We want a small round robot vacuum for people in flats with hard floors who won't pay for a clever one. It wanders until it bumps into something, then goes off another way. It picks up dust, hair and crumbs, sweeps right up to the skirting board and wipes the floor behind it. One button starts and stops it. This is the bottom of the market, so cost comes first in every choice. Plan on 100,000 a year.

It has to pass under furniture with a 70 mm gap and between chair legs 280 mm apart, with anything that sticks out counted in. Keep it under 700 g. It should cover the floor at 0.15 m/s or better and get away from a wall within about 5 seconds. I want 1.3 hours of running on a charge at about 3 W, 300 Pa of suction with the inlet shut, and room for 50 g of dust. The owner empties it without tools and without turning it over. It charges from any 5 V phone charger through a Micro-B lead. Indoor and dry use only, but expect hair and fine sand underneath.

We are a plastics moulder with a hand assembly line. Moulds should open straight; I'll pay for side slides only where nothing else works. The line has screwdrivers and small hand presses, and nobody there has time for adjusting.

**Design reasoning**

**What the targets add up to**

3 W for 1.3 hours is 3.9 Wh. One 18650 lithium cell of 1.2 Ah holds 3.7 × 1.2 = 4.4 Wh, so one cell is enough. I plan on a mass of 500 g. The cases that matter are free running, standing against a wall, a jammed brush or wheel, and a full dust box.

The body is 230 mm across and 60 mm high, which leaves 10 mm under the furniture and room beside the body for brush tips.

**Leaving a wall with one motor and no bumper**

The usual layout has two driven wheels, each with its own motor and gearbox, plus bumper switches. That buys a second drive and the sensing to use it. A single motor that reverses would still have to be told that it is stuck.

I use one motor and a turret that swivels freely, 74 mm ahead of the centre. A vertical shaft enters it and drives a crown gear on the axle. The arrangement is a differential: torque that cannot roll the wheels turns the turret, until the wheels point somewhere they can go.

It must also run straight on open floor. With the mass near the body's centre, the turret carries 4.9 N × 60/134 = 2.2 N, or 1.1 N a tyre. At a friction of 0.8 one tyre slips, and the turret swings, once the body is held back with 0.8 to 0.9 N. I estimate the drag of cloth, scraper and idlers at 0.3 N.

The tyres stand 6.4 mm either side of the swivel. If one tyre takes all the load, it resists the swing with 6.4 × 1.5/11 = 0.87 of the shaft's torque, so some is always left to turn the turret. Beyond 7.3 mm none would be.

**Speed, torque and teeth**

A 130-size brushed motor runs at 8,500 rpm. Two stages of 10:52 and the 12:18 crown pair give 40.6:1, so the 22 mm tyres turn at 210 rpm and the robot moves at 0.24 m/s. At 3.0 V it still makes about 0.19.

Swinging the turret takes 0.85 N × 11 mm / 1.5 = 6 mN m at the vertical shaft. The brushes add about 3 mN m, and the drive is rated at 15 there. Stalled it gives 65 mN m, which puts 65/3.6 = 18 N on the crown gear's teeth. I estimate 40 MPa at their roots against acetal's 65, still to be tested. The nylon pinion's teeth are thinner there, about 1 mm against 1.6, and their stress has yet to be worked out.

Speeds and loads are low, so all bearings are plain and greased. The acetal gearbox cover is itself the bearing for two shafts. A bought nylon washer carries the turret's load. In the drive to the wheels, nylon gears run against acetal ones. The shafts are stainless.

**Reaching the skirting board**

Two side brushes reach 54 mm from their shafts and pass the body's side by about 2 mm. Separate brush motors would add two drives, and a gear train would have to bridge 71 mm on each side. Instead, two meshing gears on top of the gearbox carry small pulleys, and round rubber belts drive the brushes at 135 rpm in opposite senses. A belt slips if hair jams its brush. The brush hubs are held by clips, so they pull off for cleaning.

**Lifting dust with 1.6 W**

A roller in the inlet would lift heavier grit, but it needs another drive and more depth. I rely on air. A 55 × 9 mm floor slot narrows to 50 × 5. I estimate a flow of 1.7 litres a second, which rises there at 1.7/0.25 = 7 m/s.

The lip round the slot ends 3.5 mm above the floor and would stop larger crumbs. Four gaps in its front, each 7 mm wide and 5 mm high, let crumbs up to 4.5 mm through, which still clear the throat. They add 42 mm² to the 280 or so under the lip, so I expect the air there to slow from 6.1 to 5.3 m/s.

The dust box is stepped: deep in front, shallow over the fan. A fan behind the box would cost about half its volume. The stack sets the robot's height. The box's shelf lies 32.5 mm above the floor over fan and motor, the filter at 50.4, the box's cover ends at 57.4 and the lid at 60.

The impeller is 44 mm across and turns at 9,000 rpm, so its tips run at 20.7 m/s and ρu² is about 515 Pa. The target of 300 Pa asks for 58 % of that. Foam rings seal both openings of the box, and the lid presses it down on them.

**Wiping without braking**

A cloth fixed rigidly under the base would either miss the floor or lift the tyres off it. It hangs instead on two moulded leaf springs that press with roughly 0.25 N. Hook and loop patches let the owner peel it off.

**Pieces that leave a straight mould**

At this volume almost everything is injection moulded. Housings are ABS with walls of about 1.8 mm. The dust box, its cover, the brush hubs and the mop's backing are PP, which lets latches, clips and springs bend often without cracking. Gears and most bearing pieces are acetal or PA6. Tyres and scraper are TPE. Draft is about 1 degree, less on ribs.

Catches stand where the tool can reach them in its opening direction. The lid's tongues and barbs lie outside its outline, and the impeller's top ring lies outside its dome. Only the two kinds of pulley need slides, for their belt grooves. The tuft holes in the brush hubs are drilled afterwards in a jig.

Shafts are headed from wire and knurled, which wastes less than turning. On them each hub stops on a shoulder or on the floor of its bore, so the press needs no setting. The pinion and the impeller on the bought motors have through bores and need a stop on the press. Foam, filter fabric and cloth are die-cut.

**Power and wires**

The cell lies behind a screwed door on the right. A Micro-B socket on the left side takes 5 V at 0.5 A. The main board hangs under the button and carries the charger. No wire crosses a moving joint, and forks on the base hold every lead but the cell's. The charge lead has larger plugs that don't enter the motor sockets. The two motor sockets are wired alike, so swapping them does no harm. The controller is to stop both motors if either draws more than 0.75 A for half a second. Its software is still to be written.

**Putting it together, and getting back in**

Idlers, scraper and inlet seal go into the base first. The drive unit is built on the bench and dropped in. Its turret is closed last, so that an anvil can back the shaft while the gears are pressed on. Brush shafts, belts, fan and charging board follow. Button and main board go into the upturned shell, the leads are plugged in, and six screws from below close the body. Then come cell, dust box, lid, brushes and mop.

There are 28 screws in two sizes. The leads have slack to lift the shell 80 mm for repair. The owner needs no tool for box, filter, brushes or cloth.

**Check against the brief**

- Furniture gap of 70 mm: met, 60.
- Chair legs 280 mm apart: met, 246 over a brush tip and the far side of the body.
- Under 700 g: estimated at 500 g, to be weighed.
- 0.15 m/s: met by calculation, 0.24, and about 0.19 on a nearly empty cell.
- Off a wall in 5 seconds: to be tested. A blocked turret can turn at up to 314 rpm.
- 3 W: the motors are rated at 2.9 W together. Hair on the shafts will raise that; to be tested.
- 1.3 hours: met with a new cell if the 3 W holds, 4.4/3 = 1.5. It falls short once the cell has lost an eighth of its capacity; to prevent that, the bay needs an 18650 of higher capacity.
- 300 Pa: to be tested, and probably missed on a nearly empty cell. At 3.0 V the fan slows to about 7,300 rpm, where 300 Pa is 89 % of ρu². That calls for a faster fan motor, throttled while the cell is full.
- 50 g of dust: to be tested. The box holds about 220 ml, but only some 95 ml lie below the chute's mouth. Above that, dust can fall back when the fan stops. Fluff is lighter than the 50/95 = 0.53 g/ml this calls for, so the chute needs a flap, which isn't drawn yet. Even with a flap, dust lighter than 50/220 = 0.23 g/ml needs a larger box.
- Skirting board: met where the robot runs along a wall, missed elsewhere. Head-on, the brushes stop 18 mm short of it, and about 30 mm of a room's corner stays unswept. Bristles long enough to reach it would catch in the turret's tyres, so I ask the buyer: may that corner and the 18 mm strip stay as they are? Both are open until then.
- Dust, hair and crumbs: to be tested, and missed for crumbs over 4.5 mm, which are too large for the lip's gaps. Larger ones need higher gaps and a wider throat; the buyer has to say what size counts. Crumbs over 3.5 mm pass only at the gaps, 28 mm of the lip's 55; between them the lip pushes them ahead, and so does the turret, whose underside is 3.2 mm above the floor. Whether the air lifts the large crumbs, and what the gaps cost in air speed along the rest of the lip, has to be tested.
- Wiping: to be tested, as the cloth's pressure is an estimate.
- Emptying from above: to be tested, as the pull that opens the lid depends on friction.
- Micro-B charging: to be tested with several makes of lead, as the socket lies 3 mm inside the shell's face and the plug's grip has to enter the opening.
- One button: to be tested once the software is written.
- Hair and sand underneath: to be tested. The gap round the turret is about 1 mm, and no bearing is sealed.
- Indoor and dry use: met only with a dry cloth, as nothing keeps water out.
- Straight moulds: met, except for the pulleys.
- Screwdrivers and hand presses: missed for some jobs. Soldering, crimping the leads and fixing them with hot-melt, drilling the brush hubs, welding the filter, sewing the cloth and stapling the tufts need their own tools or a supplier. Screwed and pressed parts need no adjusting: seats, shoulders and fixed press stops set their places. The hook patches, cell pad and gaskets are stuck on plain faces, and need placing jigs.
- Cost and 100,000 a year: not costed; mould cavities and assembly time have to be worked out too.

Two weaknesses remain open. Grit above about 1 mm stays on the floor, unless the buyer pays for a roller or a stronger fan. And straight running depends on tyre grip: below a friction of about 0.3, the turret swings on open floor. If dusty floors prove that slippery, more weight must move onto the turret.

A third is a danger: nothing senses a stair, and the robot could fall on someone below. Before release the robot needs floor sensors round the edge of the base and a brake on the drive, to stop it before any wheel reaches a drop; there it waits to be picked up, as the turret can't be steered away. The number of sensors and the stopping distance have to be worked out and tested, and all this adds to the price. The model doesn't yet have the floor sensors or the brake.

design.py (build123d, millimetres) builds the pieces and their assembly, and ends with product, the parts list, where each made piece names the folder of its shop programs. Its other words: bodies: what moves as one, the first standing still; joins: how the copies of a body hold; joints: a tree, each at 0 in the pose drawn; holds_by: the pair that keeps a setting, or hand, or load; loose: taken away before the rest moves; flexible: thin and springy; stops: copies that meet at the end of a range; couples: gears, screws, belts and cables; followers: pushed along until they touch; rolls: how it runs on the floor; cables: drawn only; order: each copy with the way it comes from, and how far; show: about six seconds of the product at work; along: threaded on before the wire is fixed; pushed: stays until it is moved on; in_place: wound, tied or threaded where it sits; yearly: how many are made in a year; spec: the ratings, loads, sizes and flows of such a product; turn: leaves its place by turning; drives: what moves each axis; tools: tool points with their payload; tolerances: datums, sizes and fits that matter, by piece. Part 1 of 3:

FILE: design.py
"""Bump-and-go robot vacuum: x forward, y left, z up. Housings are drawn at their heights above the floor."""
import math

from build123d import *


# ---------------------------------------------------------------- body
BODY_R, HEIGHT, SKIRT_Z = 115, 60, 20
WALL, SKIRT_WALL, INNER_WALL, THIN = 1.8, 2, 1.5, 1.3
DRAFT, RIB_DRAFT, SHUT_OFF = 1, 0.6, 2.5
COVE, INNER_COVE, THIN_COVE, RIB_COVE = 0.9, 0.8, 0.7, 0.4  # inside corners: half the wall, a quarter at ribs; the edge outside has one wall more
DECK_R, RIM_IN_R, RIM_OUT_R, RIM_EDGE, GROOVE_Z = 102.5, 105.9, 114.3, 3.5, 55
UNDER_DECK = HEIGHT - WALL
NOTCH_X, NOTCH_W, NOTCH_Y = 18, 7, 110
PANEL_W, PANEL_DEPTH, NIB_W, NIB_DEPTH = 90, 0.6, 4, 1.3
POCKET_W, POCKET_X = 24, -94.5
LID_FRONT, LID_REAR_R, LID_SIDE_R, LID_SIDE_AT, LID_CORNER, SEAM = 19.5, 97.5, 61.5, 148, 8, 0.25
LID_SIDE_OFF = LID_REAR_R - LID_SIDE_R
TONGUE_Y, TONGUE_W, TONGUE_REACH = 32, 12, 3.5
DETENT_AT, DETENT_W, DETENT_Z, DETENT_BITE, DETENT_RAMP = 115, 10, 43, 0.7, 60  # the pair holds about 12 N
BUTTON_X, BUTTON_SIDE, BUTTON_CORNER, PINHOLE_X, PINHOLE_D = 37, 33, 2.2, 32, 1.2
BUTTON_STOP_Z, BUTTON_PLAY, BUTTON_TRAVEL = 56.5, 0.4, 0.3  # the play keeps the switch from being held down
UNDERSIDE, FLOOR, BOWL_FOOT_R, BOWL_RIM_R, BOWL_RIM_Z = 6.2, 8, 106.5, 112.8, 22
POST_R, POST_ANGLES, POST_SEAT_Z, POST_JOINT_Z = 104, (35, 90, 148, 212, 270, 325), 39.5, 41.3

# ---------------------------------------------------------------- tapping screws: d, length, head d, head height
SMALL, LARGE = (2.2, 6.5, 4.2, 1.8), (2.6, 8, 4.9, 2.1)
SMALL_PILOT, SMALL_CLEAR, SMALL_BOSS = 1.7, 2.5, 4.6
LARGE_PILOT, LARGE_CLEAR, LARGE_BOSS = 2, 3, 5.4

# ---------------------------------------------------------------- drive
SHAFT_D, GEAR_SEAT_D, SHOULDER_D, PRESS, GEAR_PLAY, END_PLAY = 2, 2.4, 3, 0.02, 0.1, 0.2
PRESS_BORE, GEAR_BORE, RUN_BORE, BORE_FLOOR = SHAFT_D - PRESS, SHAFT_D + GEAR_PLAY, 2.2, 1  # each hub is pressed on its own knurl, up to a shoulder or its bore's floor
MODULE, PRESSURE, SHIFT, BACKLASH, PINION_TIP_R = 0.5, 20, 0.3, 0.1, 3.1
PINION_TEETH, WHEEL_TEETH, TAKEOFF_TEETH = 10, 52, 24
CROWN_MODULE, TURRET_TEETH, CROWN_TEETH, CROWN_BACKLASH = 0.6, 12, 18, 0.16  # the teeth keep some play when the axle floats inward
STAGE = MODULE * (PINION_TEETH + WHEEL_TEETH) / 2 - GEAR_PLAY / 2  # set close, as the teeth push the gears apart in their bearings
TURRET_X, TURRET_D, TURRET_HOLE, TURRET_Z, TURRET_TOP = 74, 35, 37, 3.2, 24.4
CAP_T, SPIGOT_D, TURRET_SCREW_X, TURRET_SEAT_Z, TURRET_BOSS_Z = 1.2, 5, 11, 5.5, 7
TYRE_D, TYRE_W, TYRE_RIBS, RIM_D, TYRE_GAP = 22, 3, 36, 18, 0.8
WHEEL_Y = 6.4  # less than the tyre's radius over the crown gear's ratio, so that a blocked turret always swings
CROWN_ROOT, CROWN_TIP, CROWN_IN_R, CROWN_OUT_R = 4.6, 3.2, 5.3, 6.7  # from the drive shaft and the axle
AXLE_Z, WHEEL_HUB = TYRE_D / 2, WHEEL_Y - CROWN_ROOT
AXLE_L, AXLE_FLOAT, JOURNAL_Y, JOURNAL_W = 21, 0.1, 10.2, 2.6
LUGS, LUG = 6, (0.8, 3, 1.4)  # they key the tyre to its wheel
PINION_W, TURRET_PINION_Z, MOTOR_PINION_Z = 4.5, 15, 37.5
WASHER = (5.3, 10, 1)  # nylon M5: bore, outside, thickness
CASE_Z = TURRET_TOP + WASHER[2]
CASE_FLOOR, CASE_BOSS_Z, CASE_TOP, COVER_TOP = 27, 31, 42.5, 44
CASE_HALF, CASE_Y0, CASE_Y1, CASE_CORNER = 15.6, -15, 41.5, 6  # inside
CASE_EARS = [(x, y) for x in (-21.5, 21.5) for y in (-13, 24)]
CASE_SCREWS = [(0, CASE_Y0 - 3), (0, CASE_Y1 + 3)]
OUTPUT_HUB_L, GEAR_W, CLUSTER_PINION_L, GEAR_PIN_L, GEAR_PIN_Z = 6, 3, 6.5, 16, 27.5
GEAR_Z = CASE_BOSS_Z + END_PLAY
MOTOR_D, MOTOR_FLATS, MOTOR_L, MOTOR_SHAFT_L, MOTOR_Z = 20, 15, 25, 9.5, 35.5  # 130 can
CAN_EDGE = 0.8  # the radius of a motor's deep-drawn can
MOTOR_Y, MOTOR_SEAT_Z = 2 * STAGE, MOTOR_Z - MOTOR_L
TAKEOFF_Z, TAKEOFF_W, TAKEOFF_BOSS_Z = COVER_TOP + END_PLAY, 2.8, 38
BELT_D, SMALL_PULLEY_R, LARGE_PULLEY_R, PULLEY_W = 1.2, 4.2, 9.8, 3.8
PULLEY_Z = TAKEOFF_Z + TAKEOFF_W
BELT_Z, SHAFT_TOP, DRIVE_SHAFT_Z = PULLEY_Z + PULLEY_W / 2, PULLEY_Z + PULLEY_W - BORE_FLOOR, TURRET_PINION_Z + BORE_FLOOR
SHAFT_HEAD = (3.6, 0.8)
MOTOR_RPM, FAN_RPM = 8500, 9000

# ---------------------------------------------------------------- brushes and idlers
BRUSH_X, BRUSH_Y, TUFT_D, TUFT_L, TUFT_TILT = 43, 63.5, 2.4, 48, 20  # the tips pass the skirt by 15, and a wall at the side by 2
ARMS, ARM_TUFTS, TUFT_PITCH, TUFT_SPLAY = 2, 3, 3.1, 10
TUFTS = ARMS * ARM_TUFTS
TUFT_ROOT, TUFT_DEPTH = (6.3, 7.8), 5.2  # radius and height of the root
HUB_D, HUB_Z, HUB_TOP, HEXAGON, HEX_Z = 24, 3.2, 11, 4.5, 5
HUB_FLOOR, HUB_SEAT_Z, COLLAR_D, COLLAR_TOP, CLIP_W, CLIP_BITE, CLIP_RAMP = 4.6, 9.5, 9.2, 10.7, 5.2, 0.4, 63
RECESS_D, RECESS_Z, TOWER_D, TOWER_TOP, BRUSH_SHAFT_Z = 34, 13.5, 8, 44.6, HEX_Z + BORE_FLOOR
BUSH_D, BUSH_L, BUSH_FLANGE_D, BUSH_FLANGE_T, BUSH_SEAT = 4.85, 3, 7.5, 1, 5
TOWER_NECK_Z, COUPLING_TOP = TOWER_TOP - BUSH_L - 0.4, RECESS_Z - BUSH_FLANGE_T - END_PLAY
IDLER_X, IDLER_Y, IDLER_D, IDLER_W, IDLER_PIN_L = -60, 65, 25, 10, 20
IDLER_Z, HOOD_L, HOOD_W, HOOD_Z, PIN_BEARING = IDLER_D / 2, 28, 12, 26.2, (5.4, 17.4)
LEAF_L, LEAF_T, LEAF_Z, LEAF_TOP, BARB_Z, BARB_BITE = 10, 1.1, 9.8, 12.8, 11.4, 0.6  # the catches of the idler pins

# ---------------------------------------------------------------- air path
INLET_X, INLET_L, INLET_W, NOZZLE_Z = 2, 55, 9, 3.5
LIP_GAP_YS, LIP_GAP_W, LIP_GAP_Z = (-18, -6, 6, 18), 7, 5  # crumbs up to 4.5 pass here
THROAT_L, THROAT_W = 50, 5  # 1.7 litres a second rise here at 7 m/s
SCRAPER_X, SCRAPER_L, SCRAPER_T, STRIP_X, STRIP_W, STRIP_BOSS_Z, STRIP_TOP = -7.5, 72, 1.2, -12.2, 12, 11.5, 13
STRIP_SCREWS = [(STRIP_X, y) for y in (-28, 0, 28)]
BOX_FRONT, BOX_REAR, BOX_HALF, BOX_FRONT_R, BOX_REAR_R, BOX_STEP_X = 14, -88, 66, 20, 45, -20
BOX_Z, BOX_SHELF_Z, FILTER_Z, BOX_TOP, CHUTE_TOP, CHIMNEY_D = 15.3, 32.5, 50.4, 56, 38, 28
FRAME_T, MESH_T, BOX_COVER_T = 1.4, 0.5, 1.4
GASKET_T, GASKET_W, SQUEEZE = 3, 3, 0.8  # semi-closed-cell EPDM foam, 5 kPa at this squeeze: 3.3 N for both gaskets
INLET_TOP, INTAKE_Z = BOX_Z - GASKET_T + SQUEEZE, BOX_SHELF_Z - GASKET_T + SQUEEZE
GRIP_X, GRIP_Y, GRIP_L, GRIP_W, GRIP_Z, GRIP_WALL, GRIP_GAP = -28, 14.5, 22, 18, 45, 1.1, 0.3  # two finger wells in the box's cover
LATCH_X, LATCH_W, LATCH_T, LATCH_Z, LATCH_PLAY, LATCH_ROOM_Z = -32, 10, 1.8, 44, 0.25, 36.5
WELL_GAP, WELL_Z = 0.6, 10.5  # the well ends two wires' thickness above the floor of the base
FAN_X, FAN_TURN, SCROLL_R, SCROLL_GROWTH, SCROLL_END_R, SCROLL_TOP, DUCT_FLARE = -60, 35, 25, 2, 109, 26.5, 26
FAN_COVER_TOP, INTAKE_D, DUCT_BEND = 28, 28, 5
FAN_MOTOR_D, FAN_MOTOR_L, FAN_MOTOR_Z, FAN_SHAFT_L = 24.4, 12.5, 9, 6.5  # 300 can
FAN_FACE_Z, CAP_SCREW_R, CAP_EAR_Z = FAN_MOTOR_Z + FAN_MOTOR_L, 17, 13
IMPELLER_R, IMPELLER_SPLIT_R, BLADES, IMPELLER_Z, IMPELLER_H, DOME_H, IMPELLER_T = 22, 18.4, 14, 17, 8.6, 6.5, 1.2  # it takes 0.8 mN m
DOME_R = (14.3, 16.5)  # under the impeller's dome, at its top and foot
NECK_R, NECK_H, NECK_GAP = (19.9, 20.9), 2.2, 0.5  # the impeller's neck runs in a groove of the fan cover
VENTS, VENT_PITCH, VENT_W, VENT_X, VENT_TOP = 4, 10, 8.2, -101, 18.5  # 390 mm2, facing the rear
WIRE_GATE_AT, WIRE_GATE_W, WIRE_GATE_Z = 72, 3.2, 9.3
MOTOR_PAD_D, MOTOR_PAD_T = (8, 19), 1.5
FILTER_GROW, GASKET_GROW = -THIN - 0.35, (0.3, GASKET_W + 0.3)
CUP_GROW = 2 * GRIP_WALL + GRIP_GAP
FAN_GASKET_D = (INTAKE_D + 1, INTAKE_D + 1 + 2 * GASKET_W)

# ---------------------------------------------------------------- mop
MOP_FRONT, MOP_REAR, MOP_HALF, MOP_T, MOP_CORNER = -12, -82, 54, 2, 28
PATCH, LOOP_PATCH, PATCH_T, PATCH_AT = 25, 22, 1, (-30, 30)
BACKING_T, BACKING_INSET, SLOT_W, SPRING_W, SPRING_L, SPRING_PRELOAD = 1, 1, 2.5, 5, 26, 0.6
BACKING_Z, SPRING_NECK = MOP_T - SPRING_PRELOAD, PATCH_AT[0] - LOOP_PATCH / 2 - SLOT_W
SPRING_RISE, SPRING_ROOT = UNDERSIDE - 2 * PATCH_T - BACKING_T - BACKING_Z, SPRING_NECK - SPRING_L

# ---------------------------------------------------------------- electrics
BAY_X, BAY_Y, BAY_L, BAY_W, BAY_TOP = -7, -83.8, 70, 19.6, 28.4  # takes a wrapped 18650 cell
CELL_D, CELL_L, DOOR_T, PAD_T, TAB_W, TAB_TOP = 18.6, 68, 1.6, 3, 8, 9.4
CELL_PAD = (50, 10, 1)
BAY_FRONT, BAY_REAR = BAY_X + BAY_L / 2, BAY_X - BAY_L / 2
DOOR_SCREW, DOOR_SEAT_Z, DOOR_EAR_Z, LEAD_X = (BAY_REAR - 5.5, BAY_Y), 8.4, 10, 22.5
BOARD_L, BOARD_W, BOARD_T, BOARD_Z, SWITCH_X, BOARD_SCREW_Y = 30, 45, 1.6, 48.4, 38.5, 18.5
BOARD_TOP, SWITCH_H, SWITCH_BODY = BOARD_Z + BOARD_T, 5, (6, 6, 3.5)  # 6 x 6 tact switch
BOARD_HOLES = [(SWITCH_X - BUTTON_X, s * BOARD_SCREW_Y) for s in (-1, 1)]
# The charge lead has JST XH plugs, too large for the PH sockets of cell and motors; the two motors' sockets have the same pin-out.
SERIES = {"PH": (2, 3.9, 4.5, 6, 8), "XH": (2.5, 4.9, 5.75, 7, 9.8)}  # JST: pitch, length of a header beyond its pins, width, height, mated height
SOCKETS = {"cell": (-11.5, -12, 3, "PH"), "charge": (-10.9, -1, 2, "XH"), "fan": (-11.5, 11, 2, "PH"), "drive": (11.5, 11, 2, "PH")}  # x, y, poles, series
WIRE_D = 1.2  # 26 AWG
DRIVE_FORK, FORK_SLOT, FORK_TOP = (61, 44, 180), 2.7, 13  # x, y and heading of the lead
WELL_FORKS = [(-38, 50, 60), (-26, 72, 35), (-5, 75, -10), (12, 67, -45), (22.5, 50, -80)]  # they take the fan's and the charge lead round the well
FENCE_X, FENCE_L, FENCE_TOP = 18.6, 92, 24  # it keeps the leads' loops from under the well
INLINE_PLUG, INLINE_AT = (6.5, 13, 4), (23.5, -58, 36)
USB_AT, USB_R, USB_Z, USB_L, USB_W, USB_PORT = 112, 103.2, 23.3, 17.6, 24, (12.4, 11)  # takes a USB Micro-B plug
USB_HOLES, USB_SOCKET_X = [(2, -8.5), (2, 8.5)], -5.4
MICRO_B, CHARGER, CHARGER_AT = (5, 7.5, 2.6), (4.9, 3.9, 1.5), (-2, -10)  # the charger's place is under the main board


# ---------------------------------------------------------------- places
def polar(r, angle, about=(0, 0)):
    return (about[0] + r * math.cos(math.radians(angle)), about[1] + r * math.sin(math.radians(angle)))


def lean(height, angle=DRAFT):
    return abs(height) * math.tan(math.radians(angle))


def shifted(spots, x, y=0):
    return [(x + u, y + v) for u, v in spots]


SIDES = (1, -1)
ORIGIN, FAN = [(0, 0)], (FAN_X, 0)
POSTS = [polar(POST_R, a) for a in POST_ANGLES]
BRUSHES = [(BRUSH_X, s * BRUSH_Y) for s in SIDES]
BRUSH_TURNS = [math.degrees(math.atan2(y, x)) + 180 / ARMS for x, y in BRUSHES]
IDLERS = [(IDLER_X, s * IDLER_Y) for s in SIDES]
FAN_SCREWS = [polar(SCROLL_R + 4.4 + k * SCROLL_GROWTH, FAN_TURN + 180 + 90 * k, FAN) for k in range(4)]
CAP_SCREWS = [(0, s * CAP_SCREW_R) for s in SIDES]
TURRET_SCREWS = [(s * TURRET_SCREW_X, 0) for s in SIDES]
USB_PLACE = Rot(0, 0, USB_AT) * Pos(USB_R, 0, USB_Z)
USB_SCREWS = [tuple((USB_PLACE * Pos(*h)).position)[:2] for h in USB_HOLES]
DETENTS = [Pos(*polar(LID_SIDE_R, s * DETENT_AT, polar(LID_SIDE_OFF, s * LID_SIDE_AT))) * Rot(0, 0, s * DETENT_AT) for s in SIDES]
CLIPS = [Rot(0, 0, 360 * (k + 0.5) / ARMS) for k in range(ARMS)]
LATCHES = [Pos(LATCH_X, s * BOX_HALF) * Rot(0, 0, s * 90) for s in SIDES]
VENT_YS = [(k - (VENTS - 1) / 2) * VENT_PITCH for k in range(VENTS)]
PIN_ENDS = [Pos(*spot) * Rot(0, 0, turn) for spot in IDLERS for turn in (0, 180)]
DUCT = Pos(*FAN) * Rot(0, 0, FAN_TURN)
WIRE_GATE = Pos(*FAN) * Rot(0, 0, WIRE_GATE_AT) * Pos(SCROLL_R + 3 * SCROLL_GROWTH + 0.55, 0)
# The second take-off gear stands as far from the right brush as the first from the left one, so both belts are alike.
BELT_SPAN, BELT_AT = math.hypot(TURRET_X - BRUSH_X, BRUSH_Y), math.degrees(math.atan2(BRUSH_Y, BRUSH_X - TURRET_X))
TAKEOFF_AT = math.degrees(math.acos(MODULE * TAKEOFF_TEETH / 2 / BELT_SPAN)) - BELT_AT
TAKEOFF = polar(MODULE * TAKEOFF_TEETH, TAKEOFF_AT)
RIGHT_BELT_AT = math.degrees(math.atan2(-BRUSH_Y - TAKEOFF[1], BRUSH_X - TURRET_X - TAKEOFF[0]))


# ---------------------------------------------------------------- sketches
def outline(corners, plane=Plane.XY):
    """A polygon of corners (u, v) or (u, v, radius)."""
    with BuildSketch(plane, mode=Mode.PRIVATE) as sketch:
        with BuildLine():
            Polyline(*[c[:2] for c in corners], close=True)
        make_face()
        for u, v, r in (c for c in corners if len(c) > 2):
            fillet(sketch.vertices().sort_by_distance((u, v, 0))[0], r)
    return sketch.sketch


def pad_corners(length, width, radius=0, x=0, y=0):
    return [(x + i * length / 2, y + j * width / 2, radius)[:3 if radius else 2] for i, j in ((-1, -1), (1, -1), (1, 1), (-1, 1))]


def pad(length, width, radius=0, x=0, y=0):
    """A rectangle about x, y, its corners rounded."""
    return outline(pad_corners(length, width, radius, x, y))


def lid_outline(grow):
    side = polar(LID_SIDE_OFF, LID_SIDE_AT)
    corner_x = LID_FRONT - LID_CORNER
    turn = math.degrees(math.acos((corner_x - side[0]) / (LID_SIDE_R - LID_CORNER)))
    corner = polar(LID_SIDE_R - LID_CORNER, turn, side)
    with BuildSketch(mode=Mode.PRIVATE) as sketch:
        with BuildLine():
            for s in SIDES:
                CenterArc((corner[0], s * corner[1]), LID_CORNER + grow, 0, s * turn)
                CenterArc((side[0], s * side[1]), LID_SIDE_R + grow, s * turn, s * (LID_SIDE_AT - turn))
            CenterArc((0, 0), LID_REAR_R + grow, LID_SIDE_AT, 360 - 2 * LID_SIDE_AT)
            Line((LID_FRONT + grow, -corner[1]), (LID_FRONT + grow, corner[1]))
        make_face()
    return sketch.sketch


def button_outline(grow, x=0):
    return outline([(*polar(BUTTON_SIDE / math.sqrt(3) + 2 * grow, a, (x, 0)), max(BUTTON_CORNER + grow, 1)) for a in (0, 120, 240)])


def box_corners(grow):
    front, rear, half = BOX_FRONT + grow, BOX_REAR - grow, BOX_HALF + grow
    return [(rear, -half, BOX_REAR_R + grow), (front, -half, BOX_FRONT_R + grow), (front, half, BOX_FRONT_R + grow), (rear, half, BOX_REAR_R + grow)]


def box_outline(grow):
    return outline(box_corners(grow))


def inlet_outline(grow):
    return pad(INLET_W + 2 * grow, INLET_L + 2 * grow, 3 + grow, INLET_X)


def nozzle_outline(grow, rear):
    """The lip round the front and the ends of the inlet."""
    front, half = INLET_X + INLET_W / 2 + grow, INLET_L / 2 + grow
    return outline([(rear, -half), (front, -half, 3 + grow), (front, half, 3 + grow), (rear, half)])


def throat_corners(grow):
    return pad_corners(THROAT_W + 2 * grow, THROAT_L + 2 * grow, 2 + grow, INLET_X)


def throat_outline(grow):
    return outline(throat_corners(grow))


def vent_outline(y):
    return pad(16, VENT_W, 1.5, VENT_X - 8, y)


def grip_corners(grow, side):
    return pad_corners(GRIP_L + 2 * grow, GRIP_W + 2 * grow, 5 + grow, GRIP_X, side * GRIP_Y)


def grip_outline(grow, side):
    return outline(grip_corners(grow, side))


def mop_corners(grow):
    front, rear, half = MOP_FRONT + grow, MOP_REAR - grow, MOP_HALF + grow
    return [(rear, -half, MOP_CORNER + grow), (front, -half, 3 + grow), (front, half, 3 + grow), (rear, half, MOP_CORNER + grow)]


def case_outline(grow):
    return pad(2 * (CASE_HALF + grow), CASE_Y1 - CASE_Y0 + 2 * grow, CASE_CORNER + grow, 0, (CASE_Y0 + CASE_Y1) / 2)


def bay_outline(grow):
    return pad(BAY_L + 2 * grow, BAY_W + 2 * grow, 1.5 + grow, BAY_X, BAY_Y)


def ear_outline(grow):
    """The battery door's screw ear."""
    x0, x1, half = DOOR_SCREW[0] - 3.7 - grow, BAY_REAR + 1 + grow, 3.7 + grow
    return outline([(x0, BAY_Y - half, half - 0.2), (x1, BAY_Y - half), (x1, BAY_Y + half), (x0, BAY_Y + half, half - 0.2)])


def leaf_window():
    """The opening in the floor under the leaf that catches an idler pin."""
    return pad(LEAF_L + 2.1, LEAF_T + 1.55, 0, LEAF_L / 2 - 0.65, IDLER_PIN_L / 2 + 0.33)


def clip_window():
    """The opening in a brush hub under the barb of a clip."""
    return pad(1.5, CLIP_W + 0.9, 0, COLLAR_D / 2 - 0.3)


def motor_outline(grow, y=0):
    with BuildSketch(mode=Mode.PRIVATE) as sketch:
        with Locations((0, y)):
            Circle(MOTOR_D / 2 + grow)
            Rectangle(2 * MOTOR_D, MOTOR_FLATS + 2 * grow, mode=Mode.INTERSECT)
        fillet(sketch.vertices().filter_by(lambda corner: abs(corner.Y - y) > 1), CAN_EDGE + grow)
    return sketch.sketch


def scroll_outline(grow):
    """A four-centre spiral from the tongue round to the exhaust duct, which widens to the rim of the base."""
    half, tongue, start = SCROLL_GROWTH / 2, 2.6, 155
    centres = ((-half, -half), (half, -half), (half, half), (-half, half))
    tip = polar(SCROLL_R + tongue, start, centres[0])
    top, bottom = (-half, half + SCROLL_R + 3 * SCROLL_GROWTH + grow), polar(tongue - grow, 90 + DUCT_FLARE, tip)
    with BuildSketch(mode=Mode.PRIVATE) as sketch:
        with BuildLine():
            CenterArc(centres[0], SCROLL_R + grow, start, 180 - start)
            for k in (1, 2, 3):
                CenterArc(centres[k], SCROLL_R + k * SCROLL_GROWTH + grow, 90 + 90 * k, 90)
            Polyline(top, polar(70, 180 - DUCT_FLARE, top), polar(70, 180 + DUCT_FLARE, bottom), bottom)
            CenterArc(tip, tongue - grow, 90 + DUCT_FLARE, start - 270 - DUCT_FLARE)
        make_face()
        fillet(sketch.vertices().sort_by_distance((*top, 0))[0], DUCT_BEND - grow)
        with Locations(polar(-FAN_X, -FAN_TURN)):
            Circle(SCROLL_END_R + grow, mode=Mode.INTERSECT)
    return DUCT * sketch.sketch


def scroll_wall_outline():
    """The outside of the scroll at its foot, with the bosses of the cover's screws blended in."""
    with BuildSketch(mode=Mode.PRIVATE) as sketch:
        add(scroll_outline(INNER_WALL))
        with Locations(*FAN_SCREWS):
            Circle(SMALL_BOSS / 2 + 0.2)
        necks = [Vector(spot) + (Vector(FAN) - Vector(spot)).normalized() * 2 for spot in FAN_SCREWS]
        fillet([corner for neck in necks for corner in sketch.vertices().sort_by_distance(neck)[:2]], COVE + 0.1)
    return sketch.sketch


def tooth_half_angle(teeth, shift, thinning, r, module):
    """Half the angle that an involute tooth covers at radius r."""
    pitch_r, a = module * teeth / 2, math.radians(PRESSURE)
    b = math.acos(min(pitch_r * math.cos(a) / r, 1))
    return (module * (math.pi / 2 + 2 * shift * math.tan(a)) - thinning) / (2 * pitch_r) + math.tan(a) - a - math.tan(b) + b


def gear_outline(teeth, shift, thinning, module=MODULE):
    """Involute teeth, the first on +x."""
    pitch_r = module * teeth / 2
    root = pitch_r - module * (1.25 - shift)
    tip = PINION_TIP_R if teeth == PINION_TEETH else pitch_r + module * (1 + shift)
    foot = max(root, pitch_r * math.cos(math.radians(PRESSURE)))
    spot = lambda k, side, r: polar(r, 360 * k / teeth + side * math.degrees(tooth_half_angle(teeth, shift, thinning, r, module)))
    edges = []
    for k in range(teeth):
        for side in SIDES:
            edges.append(Edge.make_three_point_arc(*(spot(k, side, r) for r in (foot, (foot + tip) / 2, tip))))
            if foot > root:
                edges.append(Edge.make_line(spot(k, side, root), spot(k, side, foot)))
        edges += [Edge.make_line(spot(k, -1, tip), spot(k, 1, tip)), Edge.make_line(spot(k, 1, root), spot(k + 1, -1, root))]
    return Face(Wire(edges))


# ---------------------------------------------------------------- features
def level(builder, z, select=Select.ALL):
    """The edges that lie level at the height z."""
    return builder.edges(select).filter_by(lambda edge: all(abs((edge @ t).Z - z) < 0.001 for t in (0, 0.5, 1)))


def blend(builder, radius):
    """Rounds the corners in which the last feature meets the piece."""
    fillet(builder.edges(Select.NEW), radius)


def drafted(sketch, root, tip, angle=RIB_DRAFT, mode=Mode.ADD, edge=0):
    """Extrudes a sketch from the height root to the height tip, toward which it narrows by the draft angle; edge is the radius round its tip."""
    way = (0, 0, math.copysign(1, tip - root))
    with BuildPart(mode=Mode.PRIVATE) as feature:
        extrude(Pos(0, 0, root) * sketch, abs(tip - root), dir=way)
        if angle:
            draft([f for f in feature.faces() if abs(f.normal_at().Z) < 0.5], Plane((0, 0, root), z_dir=way), angle)
        if edge:
            fillet(level(feature, tip), edge)
    return add(feature.part, mode=mode)


def turned(corners, mode=Mode.ADD):
    """Revolves a profile of corners (r, z) or (r, z, radius) about z."""
    with BuildPart(mode=Mode.PRIVATE) as feature:
        revolve(outline(corners, Plane.XZ), Axis.Z)
    return add(feature.part, mode=mode)


def bosses(spots, root, tip, d, mode=Mode.ADD, angle=RIB_DRAFT):
    """Drafted round bosses or cores, d across at their tips."""
    ends = (d / 2 + lean(tip - root, angle), d / 2)
    with Locations(*[(*s, (root + tip) / 2) for s in spots]):
        Cone(*(ends if tip > root else ends[::-1]), abs(tip - root), mode=mode)


def rounds(spots, z0, z1, d, mode=Mode.ADD):
    with Locations(*[(*s, (z0 + z1) / 2) for s in spots]):
        Cylinder(d / 2, abs(z1 - z0), mode=mode)


def holes(spots, z0, z1, d):
    rounds(spots, z0, z1, d, Mode.SUBTRACT)


def pilots(spots, mouth, floor, d):
    """Drafted pilot holes for tapping screws, d across where the thread grips."""
    bosses(spots, mouth, floor, d - 2 * lean(abs(floor - mouth) - 3, RIB_DRAFT), Mode.SUBTRACT)


def bore(z0, z1, d, lead=0.3):
    """A through bore on the axis with a lead-in at both ends."""
    turned([(0, z0), (d / 2 + lead, z0), (d / 2, z0 + lead), (d / 2, z1 - lead), (d / 2 + lead, z1), (0, z1)], Mode.SUBTRACT)


def blind_bore(mouth, floor, d, lead=0.3):
    """A bore on the axis whose floor stops the shaft."""
    turned([(0, mouth), (d / 2 + lead, mouth), (d / 2, mouth + math.copysign(lead, floor - mouth)), (d / 2, floor), (0, floor)], Mode.SUBTRACT)


def belt_groove(r, z):
    """The groove for a round belt whose centre line runs at radius r."""
    root = r - BELT_D / 2
    turned([(root, z - 0.45), (root + 2, z - 1.15), (root + 2, z + 1.15), (root, z + 0.45)], Mode.SUBTRACT)


def tub(grow, top, shelf, bottom, step_x):
    """The stepped form of the dust box and its well: deep in front, shallow over the fan."""
    with BuildPart(mode=Mode.PRIVATE) as form:
        drafted(box_outline(grow), top, bottom, DRAFT)
        drafted(pad(200, 200, 0, step_x - 100 + lean(shelf - bottom + 1)), bottom - 1, shelf, DRAFT, Mode.SUBTRACT)
    return form.part


def well(inset, top, bottom):
    """The room for the dust box in the upper shell, or what lies inset into the wall round it."""
    shelf = BOX_SHELF_Z - inset
    with BuildPart(mode=Mode.PRIVATE) as form:
        add(tub(WELL_GAP + inset, top, shelf, bottom, BOX_STEP_X - 1 - inset))
        fillet(level(form, shelf).sort_by(Axis.X)[-1], INNER_COVE + INNER_WALL - inset)
        fillet(level(form, shelf).sort_by(Axis.X)[0], INNER_COVE + inset)
    return form.part


def hood(grow, root):
    """The round-topped room over an idler."""
    with BuildPart(mode=Mode.PRIVATE) as form:
        drafted(pad(HOOD_L + 2 * grow, HOOD_W + 2 * grow), root, HOOD_Z + grow)
        fillet(form.edges().group_by(Axis.Z)[-1].filter_by(Axis.Y), 11.5 + grow)
        fillet(form.edges().filter_by(GeomType.ELLIPSE), INNER_COVE + grow)
    return form.part


def hook(corners, width, angle=DRAFT):
    """A snap arm of the profile (u, z), hanging from its top, with draft on its sides."""
    heights = [c[1] for c in corners]
    with BuildPart(mode=Mode.PRIVATE) as arm:
        extrude(outline(corners, Plane.XZ), width, both=True)
        drafted(pad(200, width), max(heights) + 0.1, min(heights) - 0.1, angle, Mode.INTERSECT)
    return arm.part


def bowl_profile(inset, top):
    """The bowl of the base from its axis to the height top, inset from its outside."""
    slope = (BOWL_RIM_R - BOWL_FOOT_R) / (BOWL_RIM_Z - UNDERSIDE)
    r = lambda z: BOWL_FOOT_R + slope * (z - UNDERSIDE) - inset * math.hypot(1, slope)
    return [(0, UNDERSIDE + inset), (r(UNDERSIDE + inset), UNDERSIDE + inset, 3.5 - inset), (r(top), top)]


# ---------------------------------------------------------------- outer pieces
def make_upper_shell():
    groove_under, sides = GROOVE_Z - WALL, lean(HEIGHT - GROOVE_Z, 2)
    with BuildPart(mode=Mode.PRIVATE) as panel:
        turned([(BODY_R - PANEL_DEPTH, SKIRT_Z - 1), (BODY_R + 2, SKIRT_Z - 1), (BODY_R + 2, HEIGHT + 1), (RIM_IN_R - 1, HEIGHT + 1),
                (RIM_IN_R - 1, HEIGHT - PANEL_DEPTH), (RIM_OUT_R - PANEL_DEPTH, HEIGHT - PANEL_DEPTH, RIM_EDGE - PANEL_DEPTH)])
        drafted(pad(80, PANEL_W, 0, -BODY_R), HEIGHT + 2, SKIRT_Z - 2, DRAFT, Mode.INTERSECT)
    with BuildPart(mode=Mode.PRIVATE) as notch_walls:
        for s in SIDES:
            drafted(pad(NOTCH_W + 2 * WALL + 0.8, 12, 0, NOTCH_X, s * (NOTCH_Y - WALL + 5.6)), GROOVE_Z - 0.5, SKIRT_Z)
            drafted(pad(NOTCH_W + 2 * WALL + 0.8, 12, 0, NOTCH_X, s * (RIM_IN_R + 4.5)), UNDER_DECK + 0.3, groove_under + 0.2)
        turned([(0, SKIRT_Z - 1), (BODY_R - 1, SKIRT_Z - 1), (RIM_OUT_R - 1, HEIGHT - 1, RIM_EDGE - 1), (RIM_IN_R + 0.8, HEIGHT - 1),
                (RIM_IN_R + 0.8, GROOVE_Z - 0.8), (0, GROOVE_Z - 0.8)], Mode.INTERSECT)
    with BuildPart(mode=Mode.PRIVATE) as walls:
        add(well(INNER_WALL, UNDER_DECK - 0.4, WELL_Z))
        for s in SIDES:
            drafted(pad(25, 20, 4.5, LATCH_X, s * (BOX_HALF + 4)), UNDER_DECK - 0.4, LATCH_ROOM_Z - INNER_WALL, DRAFT, edge=INNER_COVE + INNER_WALL)
            blend(walls, COVE + 0.1)
    with BuildPart() as shell:
        # deck, groove, rim and skirt
        turned([(0, HEIGHT), (0, UNDER_DECK), (DECK_R - WALL, UNDER_DECK, 0.5), (DECK_R - WALL + sides, groove_under, 1.5),
                (RIM_IN_R + WALL - sides, groove_under, 1.5), (RIM_IN_R + WALL, UNDER_DECK, 0.5), (RIM_OUT_R - SKIRT_WALL, UNDER_DECK, RIM_EDGE - WALL),
                (BODY_R - SKIRT_WALL, SKIRT_Z), (BODY_R, SKIRT_Z), (RIM_OUT_R, HEIGHT, RIM_EDGE), (RIM_IN_R, HEIGHT, 1.2),
                (RIM_IN_R - sides, GROOVE_Z, 0.5), (DECK_R + sides, GROOVE_Z, 0.5), (DECK_R, HEIGHT, 1.5)])
        add(panel.part, mode=Mode.SUBTRACT)
        # a nib in the groove at each end of the rear panel
        for s in SIDES:
            turn = 180 - s * math.degrees(math.asin((PANEL_W - NIB_W - 1) / 2 / RIM_IN_R))
            drafted(Rot(0, 0, turn) * pad(NIB_DEPTH + 1.2, NIB_W, 0.5, RIM_IN_R + (1.2 - NIB_DEPTH) / 2), GROOVE_Z - 0.6, HEIGHT - PANEL_DEPTH - 0.2, 2)
        add(notch_walls.part)
        fillet(shell.edges(Select.NEW).filter_by(lambda edge: edge.length > SKIRT_Z), COVE)
        for s in SIDES:
            drafted(pad(2.4, 5.6, 0, NOTCH_X - NOTCH_W / 2 - 1.5, s * (DECK_R + 0.9)), GROOVE_Z - 0.6, HEIGHT - 0.3, DRAFT)
            drafted(pad(NOTCH_W + 0.4, 12, 0.8, NOTCH_X, s * (NOTCH_Y + 5.6)), HEIGHT + 1, SKIRT_Z - 1, mode=Mode.SUBTRACT)
            drafted(pad(NOTCH_W + 0.2, 12, 0, NOTCH_X, s * (DECK_R + 6.2)), HEIGHT + 1, GROOVE_Z + 0.2, mode=Mode.SUBTRACT)
        # ledge for the lid, and the finger pocket behind it
        drafted(lid_outline(SEAM + WALL), UNDER_DECK + 0.4, UNDER_DECK - WALL, DRAFT)
        blend(shell, RIB_COVE)
        pocket_rear = -RIM_IN_R + 0.3
        drafted(pad(POCKET_X - pocket_rear + 2.5, POCKET_W + 5, 0, (POCKET_X + pocket_rear + 1.1) / 2), HEIGHT - 0.8, groove_under - 0.2, DRAFT)
        # well for the dust box, with room for its latches
        add(walls.part)
        blend(shell, COVE)
        for place in DETENTS:
            drafted(place * pad(WALL + 0.2, DETENT_W + 3, 0, SEAM + WALL / 2 + 0.1), UNDER_DECK + 0.3, DETENT_Z)
        drafted(lid_outline(SEAM + lean(WALL + 1)), HEIGHT + 1, UNDER_DECK, DRAFT, Mode.SUBTRACT)
        add(well(0, UNDER_DECK + 1, WELL_Z - 1), mode=Mode.SUBTRACT)
        for s in SIDES:
            drafted(pad(22, 19, 3, LATCH_X, s * (BOX_HALF + 3)), UNDER_DECK + 1, LATCH_ROOM_Z, DRAFT, Mode.SUBTRACT, INNER_COVE)
        holes([FAN], BOX_SHELF_Z - 2, BOX_SHELF_Z + 1, FAN_GASKET_D[1] + 5)
        loft([Pos(0, 0, z) * pad(POCKET_X - rear, POCKET_W - inset, 1.5, (POCKET_X + rear) / 2 - inset / 4)
              for z, rear, inset in ((GROOVE_Z, -DECK_R + 0.5, 0.8), (HEIGHT + 0.2, pocket_rear, 0))], mode=Mode.SUBTRACT)
        # windows for the lid's tongues and detents
        for s, place in zip(SIDES, DETENTS):
            drafted(pad(7.4, TONGUE_W + 0.8, 0, LID_FRONT + 0.9, s * TONGUE_Y), UNDER_DECK - 3, UNDER_DECK, 0, Mode.SUBTRACT)
            drafted(place * pad(3.6, DETENT_W + 4, 0, SEAM - 1.85), UNDER_DECK + 0.5, UNDER_DECK - WALL - 0.2, 0, Mode.SUBTRACT)
        # button opening with its guide
        drafted(button_outline(SEAM + THIN, BUTTON_X), UNDER_DECK + 0.4, BUTTON_STOP_Z, DRAFT)
        blend(shell, THIN_COVE)
        drafted(button_outline(SEAM, BUTTON_X), BUTTON_STOP_Z - 1, HEIGHT + 1, mode=Mode.SUBTRACT)
        # bosses for the board and the base, and the charging port
        bosses(shifted(BOARD_HOLES, BUTTON_X), UNDER_DECK + 0.4, BOARD_TOP, SMALL_BOSS)
        blend(shell, RIB_COVE)
        pilots(shifted(BOARD_HOLES, BUTTON_X), BOARD_TOP, UNDER_DECK, SMALL_PILOT)
        bosses(POSTS, groove_under + 0.9, POST_JOINT_Z, LARGE_BOSS)
        blend(shell, RIB_COVE)
        pilots(POSTS, POST_JOINT_Z, groove_under, LARGE_PILOT)
        drafted(Rot(0, 0, USB_AT) * pad(8, USB_PORT[0], 0, BODY_R - 1), SKIRT_Z - 1, SKIRT_Z + USB_PORT[1], 3, Mode.SUBTRACT)
    return shell.part


def make_lid():
    edge, foot, tab = -SEAM - 0.05, SEAM - 0.05, SEAM + lean(UNDER_DECK - DETENT_Z, RIB_DRAFT)
    barb, ramp = tab + DETENT_BITE, lambda u: DETENT_Z - (u - tab) / math.tan(math.radians(DETENT_RAMP))
    with BuildPart() as lid:
        drafted(lid_outline(-SEAM), UNDER_DECK, HEIGHT, DRAFT)
        fillet(lid.edges().group_by(Axis.Z)[-1], 0.5)
        # tongues, detents, and a rib close to both that holds the dust box down on its gaskets
        x, z = LID_FRONT, UNDER_DECK
        with Locations(*[(0, s * TONGUE_Y) for s in SIDES]):
            add(hook([(x - 2.3, z + 0.3), (x - 2.2, z - 1.5), (x + TONGUE_REACH, z - 1.5), (x + TONGUE_REACH, z - 0.5), (x + TONGUE_REACH - 1, z - 0.15),
                      (x - 0.3, z - 0.15), (x - 0.6, z + 0.3)], TONGUE_W))
        with Locations(*DETENTS):
            add(hook([(edge - 1.5, z + 0.3), (foot - 1.2, DETENT_Z - 2.9), (foot - 0.1, DETENT_Z - 2.9), (barb, ramp(barb) - 0.4), (barb, ramp(barb)),
                      (foot, ramp(foot)), (edge, z + 0.3)], DETENT_W, SHUT_OFF))
        with BuildSketch(Plane.XY.offset(BOX_TOP + BOX_COVER_T)):
            add(box_outline(-0.8))
            add(box_outline(-1.8), mode=Mode.SUBTRACT)
        extrude(amount=z + 0.3 - BOX_TOP - BOX_COVER_T)
    return lid.part


def make_button():
    flange = BUTTON_STOP_Z - BUTTON_PLAY
    with BuildPart() as button:
        drafted(button_outline(-SEAM + 0.05), flange, HEIGHT, edge=0.4)
        drafted(button_outline(SEAM + 1), flange - 1.1, flange, 0)
        fillet(level(button, flange).filter_by(lambda edge: edge.is_interior), RIB_COVE)
        drafted(button_outline(-SEAM - THIN), flange - 2, HEIGHT - INNER_WALL, DRAFT, Mode.SUBTRACT, THIN_COVE)
        bosses([(SWITCH_X - BUTTON_X, 0)], HEIGHT - 1, BOARD_TOP + SWITCH_H, 2.4, angle=DRAFT)  # stem
        blend(button, RIB_COVE)
        holes([(PINHOLE_X - BUTTON_X, 0)], UNDER_DECK - 1, HEIGHT, PINHOLE_D)
    return button.part


def make_base():
    """The whole base is."""
    root, cap_screws = UNDERSIDE + 0.5, shifted(CAP_SCREWS, FAN_X)
    ears = shifted(CASE_EARS, TURRET_X)
    with BuildPart(mode=Mode.PRIVATE) as scroll:
        drafted(scroll_wall_outline(), root, SCROLL_TOP)
        drafted(scroll_outline(0.15), SCROLL_TOP + 1, root - 1, mode=Mode.SUBTRACT)
    with BuildPart(mode=Mode.PRIVATE) as nozzle:
        drafted(nozzle_outline(INNER_WALL + 0.1, SCRAPER_X + 1), root, NOZZLE_Z, DRAFT)
        drafted(nozzle_outline(0.25, SCRAPER_X - 1), NOZZLE_Z - 1, root + 1, DRAFT, Mode.SUBTRACT)
        for y in LIP_GAP_YS:
            drafted(pad(4, LIP_GAP_W, 0, INLET_X + INLET_W / 2 + 1, y), NOZZLE_Z - 1, LIP_GAP_Z, DRAFT, Mode.SUBTRACT)
    with BuildPart() as base:
        # what leans on the bowl, trimmed to it; the rounded roots run out just under the face of its floor
        rounds(ORIGIN, root, FLOOR - 0.02, 2 * (BODY_R + WALL))
        add(scroll.part)
        fillet(base.edges(Select.NEW).filter_by(lambda edge: (edge @ 0.5).length < BOWL_FOOT_R), COVE)
        drafted(WIRE_GATE * pad(6, WIRE_GATE_W + 0.6), SCROLL_TOP + 1, FLOOR - 0.3, DRAFT, Mode.SUBTRACT)
        bosses(POSTS, root, POST_JOINT_Z + 1.2, LARGE_BOSS + 2.8)
        blend(base, COVE)
        bosses(USB_SCREWS, root, USB_Z, SMALL_BOSS)
        with Locations(*[Pos(*spot) * Rot(0, 0, USB_AT) for spot in USB_SCREWS]):
            add(gusset(-1.5, -9, root, USB_Z - 2.5))
        for a in range(5, 360, 15):
            if min(abs(a - b) for b in (*POST_ANGLES, 80, 280, USB_AT, 175, 185, 245)) > 8:
                with Locations(Rot(0, 0, a)):
                    add(gusset(BOWL_RIM_R, -12, root, BOWL_RIM_Z - 2.5))
        middle = bowl_profile(WALL / 2, BOWL_RIM_Z)
        turned([*middle, (middle[-1][0], HEIGHT), (0, HEIGHT)], Mode.INTERSECT)
        turned([*bowl_profile(0, BOWL_RIM_Z), *bowl_profile(WALL, BOWL_RIM_Z)[::-1]])
        for s in SIDES:
            drafted(pad(NOTCH_W + 2 * WALL + 1.2, 12, 0, NOTCH_X, s * NOTCH_Y), BOWL_RIM_Z + 1, SKIRT_Z - 0.3, 3, Mode.SUBTRACT)
        # battery bay, the forks of the leads and their fence
        drafted(bay_outline(INNER_WALL), root, BAY_TOP + INNER_WALL, DRAFT, edge=INNER_COVE + INNER_WALL)
        blend(base, COVE)
        with Locations(*[Pos(x, y) * Rot(0, 0, heading) for x, y, heading in (DRIVE_FORK, *WELL_FORKS)]):
            for s in SIDES:
                drafted(pad(2.4, THIN, 0, 0, s * (FORK_SLOT + THIN) / 2), root, FORK_TOP)
                blend(base, RIB_COVE)
        drafted(pad(1.4, FENCE_L, 0, FENCE_X), root, FENCE_TOP)
        blend(base, THIN_COVE)
        # turret collar and gearbox bosses
        bosses([(TURRET_X, 0)], root, CASE_Z, TURRET_HOLE + 2 * INNER_WALL)
        blend(base, COVE)
        bosses([(TURRET_X, 0)], CASE_Z + 1, UNDERSIDE - 1, TURRET_HOLE, Mode.SUBTRACT)
        bosses(ears, root, CASE_Z, LARGE_BOSS)
        blend(base, COVE)
        pilots(ears, CASE_Z, FLOOR + 2.5, LARGE_PILOT)
        # brush recesses and towers
        foot = RECESS_D / 2 + WALL - (WALL + 1.5) * (FLOOR - root) / (RECESS_Z + WALL - root)  # the radius at which a recess's cone meets the floor
        with Locations(*BRUSHES):
            turned([(0, root), (foot + 1, root), (foot + 1, FLOOR), (foot, FLOOR, COVE), (RECESS_D / 2 - 1.5, RECESS_Z + WALL, 1 + WALL),
                    (TOWER_D / 2 + 0.55, RECESS_Z + WALL, COVE), (TOWER_D / 2, TOWER_TOP), (0, TOWER_TOP)])
            with PolarLocations(0, 3, 60):
                add(gusset(TOWER_D / 2 - 0.5, 9, RECESS_Z + 1, RECESS_Z + 22))
                blend(base, RIB_COVE)
        # idler hoods with their pin seats
        with Locations(*IDLERS):
            add(hood(INNER_WALL, root))
            blend(base, COVE)
            drafted(pad(*PIN_BEARING), root, IDLER_Z + 2.4, SHUT_OFF)
        with Locations(*PIN_ENDS):
            drafted(pad(2.4, 5, 0, LEAF_L + 1.2, IDLER_PIN_L / 2 - 0.3), root, LEAF_TOP + 0.3)
        # inlet collar and lip, scraper bosses, the fan motor's seat and bosses, and the door's ear
        drafted(inlet_outline(WALL), root, INLET_TOP, DRAFT)
        blend(base, COVE)
        add(nozzle.part)
        blend(base, RIB_COVE)
        bosses(STRIP_SCREWS, root, STRIP_BOSS_Z, SMALL_BOSS)
        with Locations(FAN):
            r, stop = FAN_MOTOR_D / 2, FAN_MOTOR_Z - 0.3
            turned([(r - 2, root), (r + 1.5, root), (r + 1.4, FAN_MOTOR_Z + 2), (r + 0.4, FAN_MOTOR_Z + 2), (r + 0.1, FAN_MOTOR_Z + 1.5), (r + 0.1, stop), (r - 2, stop)])
        blend(base, RIB_COVE)
        drafted(Pos(*FAN) * Rot(0, 0, 45) * pad(8, 5, 0, FAN_MOTOR_D / 2), FAN_MOTOR_Z + 3, FLOOR, 0, Mode.SUBTRACT)
        bosses(cap_screws, root, CAP_EAR_Z, SMALL_BOSS)
        blend(base, RIB_COVE)
        drafted(ear_outline(0.25 + INNER_WALL), root, DOOR_EAR_Z + INNER_WALL, DRAFT)
        blend(base, RIB_COVE)
        bosses([DOOR_SCREW], DOOR_EAR_Z + 0.5, DOOR_EAR_Z + 7, SMALL_BOSS)
        blend(base, RIB_COVE)
        # rooms that open downward
        bosses(POSTS, UNDERSIDE - 1, POST_SEAT_Z, LARGE_BOSS, Mode.SUBTRACT)
        holes(POSTS, POST_JOINT_Z, POST_JOINT_Z + 2, LARGE_BOSS + 0.4)
        holes(POSTS, POST_SEAT_Z, POST_JOINT_Z, LARGE_CLEAR)
        drafted(bay_outline(0), UNDERSIDE - 1, BAY_TOP, DRAFT, Mode.SUBTRACT, INNER_COVE)
        drafted(pad(8, 10, 1, LEAD_X, BAY_Y), BAY_TOP - 1, BAY_TOP + 2, 0, Mode.SUBTRACT)
        drafted(pad(3, TAB_W + 0.8, 0, BAY_FRONT + 0.3, BAY_Y), UNDERSIDE - 1, TAB_TOP + 0.1, DRAFT, Mode.SUBTRACT)
        drafted(pad(2, TAB_W + 0.8, 0, BAY_FRONT + 2.2, BAY_Y), FLOOR, TAB_TOP + 0.1, 0, Mode.SUBTRACT)  # the door's tab lies flat on the floor
        drafted(ear_outline(0.3), UNDERSIDE - 1, DOOR_EAR_Z, DRAFT, Mode.SUBTRACT)
        with Locations(*BRUSHES):
            r, seat = BUSH_SEAT / 2, RECESS_Z + BUSH_L + 0.4
            turned([(0, UNDERSIDE - 1), (RECESS_D / 2 + 0.4, UNDERSIDE - 1), (RECESS_D / 2 - 2.7, RECESS_Z, 1), (r + 0.3, RECESS_Z), (r, RECESS_Z + 0.3), (r, seat), (r - 0.1, seat + 0.1),
                    (r - 0.4, TOWER_NECK_Z), (r, TOWER_NECK_Z), (r, TOWER_TOP - 0.3), (r + 0.3, TOWER_TOP), (0, TOWER_TOP)], Mode.SUBTRACT)
        with Locations(*IDLERS):
            add(hood(0, UNDERSIDE - 1), mode=Mode.SUBTRACT)
            drafted(pad(SHAFT_D + 0.3, IDLER_PIN_L + 0.5), UNDERSIDE - 1, IDLER_Z + SHAFT_D / 2, mode=Mode.SUBTRACT)
        with Locations(*PIN_ENDS):
            drafted(leaf_window(), UNDERSIDE - 1, LEAF_Z, SHUT_OFF, Mode.SUBTRACT)
            add(pin_catch())
        # openings and pilot holes
        loft([Pos(0, 0, UNDERSIDE) * inlet_outline(0), Pos(0, 0, INLET_TOP) * throat_outline(0)], mode=Mode.SUBTRACT)
        drafted(pad(SCRAPER_T + 0.3, SCRAPER_L + 0.6, 0, SCRAPER_X), UNDERSIDE - 1, FLOOR + 1, 0, Mode.SUBTRACT)
        for y in VENT_YS:
            drafted(vent_outline(y), UNDERSIDE - 1, VENT_TOP, SHUT_OFF, Mode.SUBTRACT)
        holes(STRIP_SCREWS, UNDERSIDE - 1, STRIP_BOSS_Z, SMALL_PILOT)
        holes(cap_screws, FLOOR - 0.7, CAP_EAR_Z, SMALL_PILOT)
        pilots(FAN_SCREWS, SCROLL_TOP, FLOOR + 6, SMALL_PILOT)
        pilots(USB_SCREWS, USB_Z, FLOOR + 4, SMALL_PILOT)
        holes([DOOR_SCREW], DOOR_EAR_Z, DOOR_EAR_Z + 5.8, SMALL_PILOT)
    return base.part


def gusset(x, reach, root, top):
    """A triangular rib that leans on a wall at x."""
    with BuildPart(mode=Mode.PRIVATE) as rib:
        extrude(outline([(x, root), (x + reach, root), (x + math.copysign(1.2, reach), top), (x, top)], Plane.XZ), 1, both=True)
        drafted(pad(300, 1.4), root - 0.1, top + 0.1, mode=Mode.INTERSECT)
    return rib.part

def pin_catch():
    """A leaf across the end of an idler pin: it springs aside, and its barb comes back under the pin."""
    face, tip = IDLER_PIN_L / 2 + 0.15, IDLER_PIN_L / 2 - BARB_BITE
    with BuildPart(mode=Mode.PRIVATE) as leaf:
        drafted(pad(LEAF_L + 1.8, LEAF_T, 0, LEAF_L / 2 - 0.3, face + LEAF_T / 2), LEAF_Z, LEAF_TOP, 0)
        extrude(outline([(face, LEAF_Z), (face, BARB_Z), (tip, BARB_Z), (tip, BARB_Z - 0.3)], Plane.YZ), 1.2, both=True)
    return leaf.part


def make_battery_door():
    top = UNDERSIDE + DOOR_T
    with BuildPart() as door:
        drafted(bay_outline(-0.25), UNDERSIDE, top, DRAFT)
        drafted(ear_outline(0), UNDERSIDE, DOOR_EAR_Z, DRAFT)
        drafted(pad(4, 9, 0, BAY_REAR + 2.4, BAY_Y), top + 4, top, 0, Mode.SUBTRACT)
        x = BAY_FRONT
        with Locations((0, BAY_Y)):
            add(hook([(x - 2.6, top - 0.3), (x - 0.4, top - 0.3), (x - 0.35, FLOOR + 0.1), (x + 3.6, FLOOR + 0.1), (x + 3.6, TAB_TOP - 0.3), (x + 2.6, TAB_TOP), (x - 2.4, TAB_TOP)], TAB_W))
        holes([DOOR_SCREW], UNDERSIDE, DOOR_SEAT_Z, SMALL[2] + 0.5)
        holes([DOOR_SCREW], DOOR_SEAT_Z, DOOR_EAR_Z, SMALL_CLEAR)
    return door.part


def make_motor_pad():
    """It presses the fan motor into its cap, so that it neither turns nor rattles."""
    with BuildPart() as foam:
        rounds(ORIGIN, 0, MOTOR_PAD_T, MOTOR_PAD_D[1])
        holes(ORIGIN, 0, MOTOR_PAD_T, MOTOR_PAD_D[0])
    return foam.part


def make_cell_pad():
    with BuildPart() as foam:
        extrude(pad(*CELL_PAD), PAD_T)
    return foam.part


# ---------------------------------------------------------------- dust box and air path
def make_dust_box():
    with BuildPart() as box:
        add(tub(-THIN, BOX_TOP - 1, BOX_SHELF_Z, BOX_Z, BOX_STEP_X))
        drafted(box_outline(0), BOX_TOP, FILTER_Z - THIN, DRAFT)
        with Locations(*LATCHES):
            add(hook([(-2, FILTER_Z - 1), (-2, LATCH_Z), (-0.22, LATCH_Z), (-0.15, FILTER_Z - 1)], LATCH_W + 3))
            add(hook([(-1, LATCH_Z + 5), (-1, LATCH_Z), (0.9, LATCH_Z), (0.9, LATCH_Z + 1.2), (-0.3, LATCH_Z + 5)], LATCH_W))
        add(tub(-2 * THIN, BOX_TOP + 1, BOX_SHELF_Z + THIN, BOX_Z + THIN, BOX_STEP_X + THIN), mode=Mode.SUBTRACT)
        drafted(box_outline(-THIN), BOX_TOP + 1, FILTER_Z, DRAFT, Mode.SUBTRACT)
        # the chute keeps the dust from falling back; the chimney leads clean air down to the fan
        drafted(throat_outline(THIN + 0.2), BOX_Z + 0.5, CHUTE_TOP)
        drafted(throat_outline(0.3), BOX_Z - 1, CHUTE_TOP + 1, mode=Mode.SUBTRACT)
        bosses([FAN], BOX_SHELF_Z + 0.5, FILTER_Z, CHIMNEY_D + 2 * THIN)
        bosses([FAN], BOX_SHELF_Z - 1, FILTER_Z + 1, CHIMNEY_D, Mode.SUBTRACT)
    return box.part


def make_box_cover():
    top, catch, inner = BOX_TOP + BOX_COVER_T, LATCH_Z - LATCH_PLAY, 1.55
    outer = inner + LATCH_T
    with BuildPart() as cover:
        drafted(box_outline(-THIN - 0.15), BOX_TOP + 0.5, FILTER_Z + FRAME_T + MESH_T, DRAFT)
        drafted(box_outline(-THIN - 1.4), FILTER_Z, BOX_TOP + 1, DRAFT, Mode.SUBTRACT)
        drafted(box_outline(0), BOX_TOP, top, 0)
        # two latches, each with a lip for the thumb
        for place in LATCHES:
            drafted(place * pad(outer + 1, LATCH_W + 9, 0, (outer - 1) / 2), BOX_TOP, top, 0)
            drafted(place * pad(2, LATCH_W + 1.6, 0, inner - 1), BOX_TOP - 1, top + 1, 0, Mode.SUBTRACT)
        with Locations(*LATCHES):
            add(hook([(inner, top), (inner, BOX_TOP), (1.2, catch), (0.2, catch), (0.2, catch - 0.5), (1.3, catch - 2.3), (5, catch - 6), (6.1, catch - 4.9),
                      (outer + 0.15, catch - 2.3), (outer, BOX_TOP), (outer, top)], LATCH_W, SHUT_OFF))
        # finger and thumb pinch the bar between two wells, and lift the box out
        for s in SIDES:
            drafted(grip_outline(GRIP_WALL, s), top - 0.2, GRIP_Z - GRIP_WALL, DRAFT)
            drafted(grip_outline(0, s), top + 0.2, GRIP_Z, DRAFT, Mode.SUBTRACT)
        bosses([polar(CHIMNEY_D / 2 + 2.5, a, FAN) for a in (60, 180, 300)], BOX_TOP + 0.5, FILTER_Z + FRAME_T + MESH_T, 1.6, angle=DRAFT)
    return cover.part


def make_filter_frame():
    """It lies on the clean side of the mesh, and so bears the suction. Two cups take the cover's finger wells: upside down, they keep the cover from shutting."""
    cup_floor = GRIP_Z - GRIP_WALL - GRIP_GAP - FILTER_Z - MESH_T
    with BuildPart() as frame:
        with BuildSketch():
            add(box_outline(FILTER_GROW))
            add(box_outline(-THIN - 4.5), mode=Mode.SUBTRACT)
            with Locations(((BOX_FRONT + BOX_REAR) / 2, 0)):
                with GridLocations(20, 0, 4, 1):
                    Rectangle(2, 2 * BOX_HALF)
                with GridLocations(0, 22, 1, 5):
                    Rectangle(BOX_FRONT - BOX_REAR, 2)
            add(pad(BOX_FRONT + 8, THROAT_L + 8, 0, (BOX_FRONT - 8) / 2))  # baffle over the chute
            add(pad(GRIP_L + 2 * CUP_GROW + 6, 2 * (GRIP_Y + CUP_GROW + 2) + GRIP_W, 0, GRIP_X))
            with Locations(FAN):
                Circle(CHIMNEY_D / 2 + 4)
                Circle(CHIMNEY_D / 2, mode=Mode.SUBTRACT)
            add(box_outline(FILTER_GROW), mode=Mode.INTERSECT)
        extrude(amount=FRAME_T)
        for s in SIDES:
            drafted(grip_outline(CUP_GROW, s), FRAME_T - 0.2, cup_floor - GRIP_WALL, DRAFT)
            drafted(grip_outline(GRIP_WALL + GRIP_GAP, s), FRAME_T + 0.2, cup_floor, DRAFT, Mode.SUBTRACT)
    return frame.part


def make_filter_mesh():
    with BuildPart() as mesh:
        extrude(box_outline(FILTER_GROW), MESH_T)
        holes([FAN], 0, MESH_T, CHIMNEY_D)
        for s in SIDES:
            extrude(grip_outline(CUP_GROW + 0.2, s), MESH_T, mode=Mode.SUBTRACT)
    return mesh.part


def make_inlet_gasket():
    with BuildPart() as gasket:
        extrude(throat_outline(GASKET_GROW[1]), GASKET_T)
        extrude(throat_outline(GASKET_GROW[0]), GASKET_T, mode=Mode.SUBTRACT)
    return gasket.part


def make_fan_gasket():
    with BuildPart() as gasket:
        rounds(ORIGIN, 0, GASKET_T, FAN_GASKET_D[1])
        holes(ORIGIN, 0, GASKET_T, FAN_GASKET_D[0])
    return gasket.part


def make_scraper():
    rear, front = STRIP_X - STRIP_W / 2, SCRAPER_X + SCRAPER_T / 2
    with BuildPart() as scraper:
        drafted(pad(front - rear, SCRAPER_L, 0, (front + rear) / 2), FLOOR, FLOOR + SCRAPER_T, 0)
        drafted(pad(SCRAPER_T, SCRAPER_L, 0, SCRAPER_X), FLOOR, 0.2, 1.5)
        holes(STRIP_SCREWS, FLOOR, FLOOR + SCRAPER_T, SMALL_BOSS + 0.4)
    return scraper.part
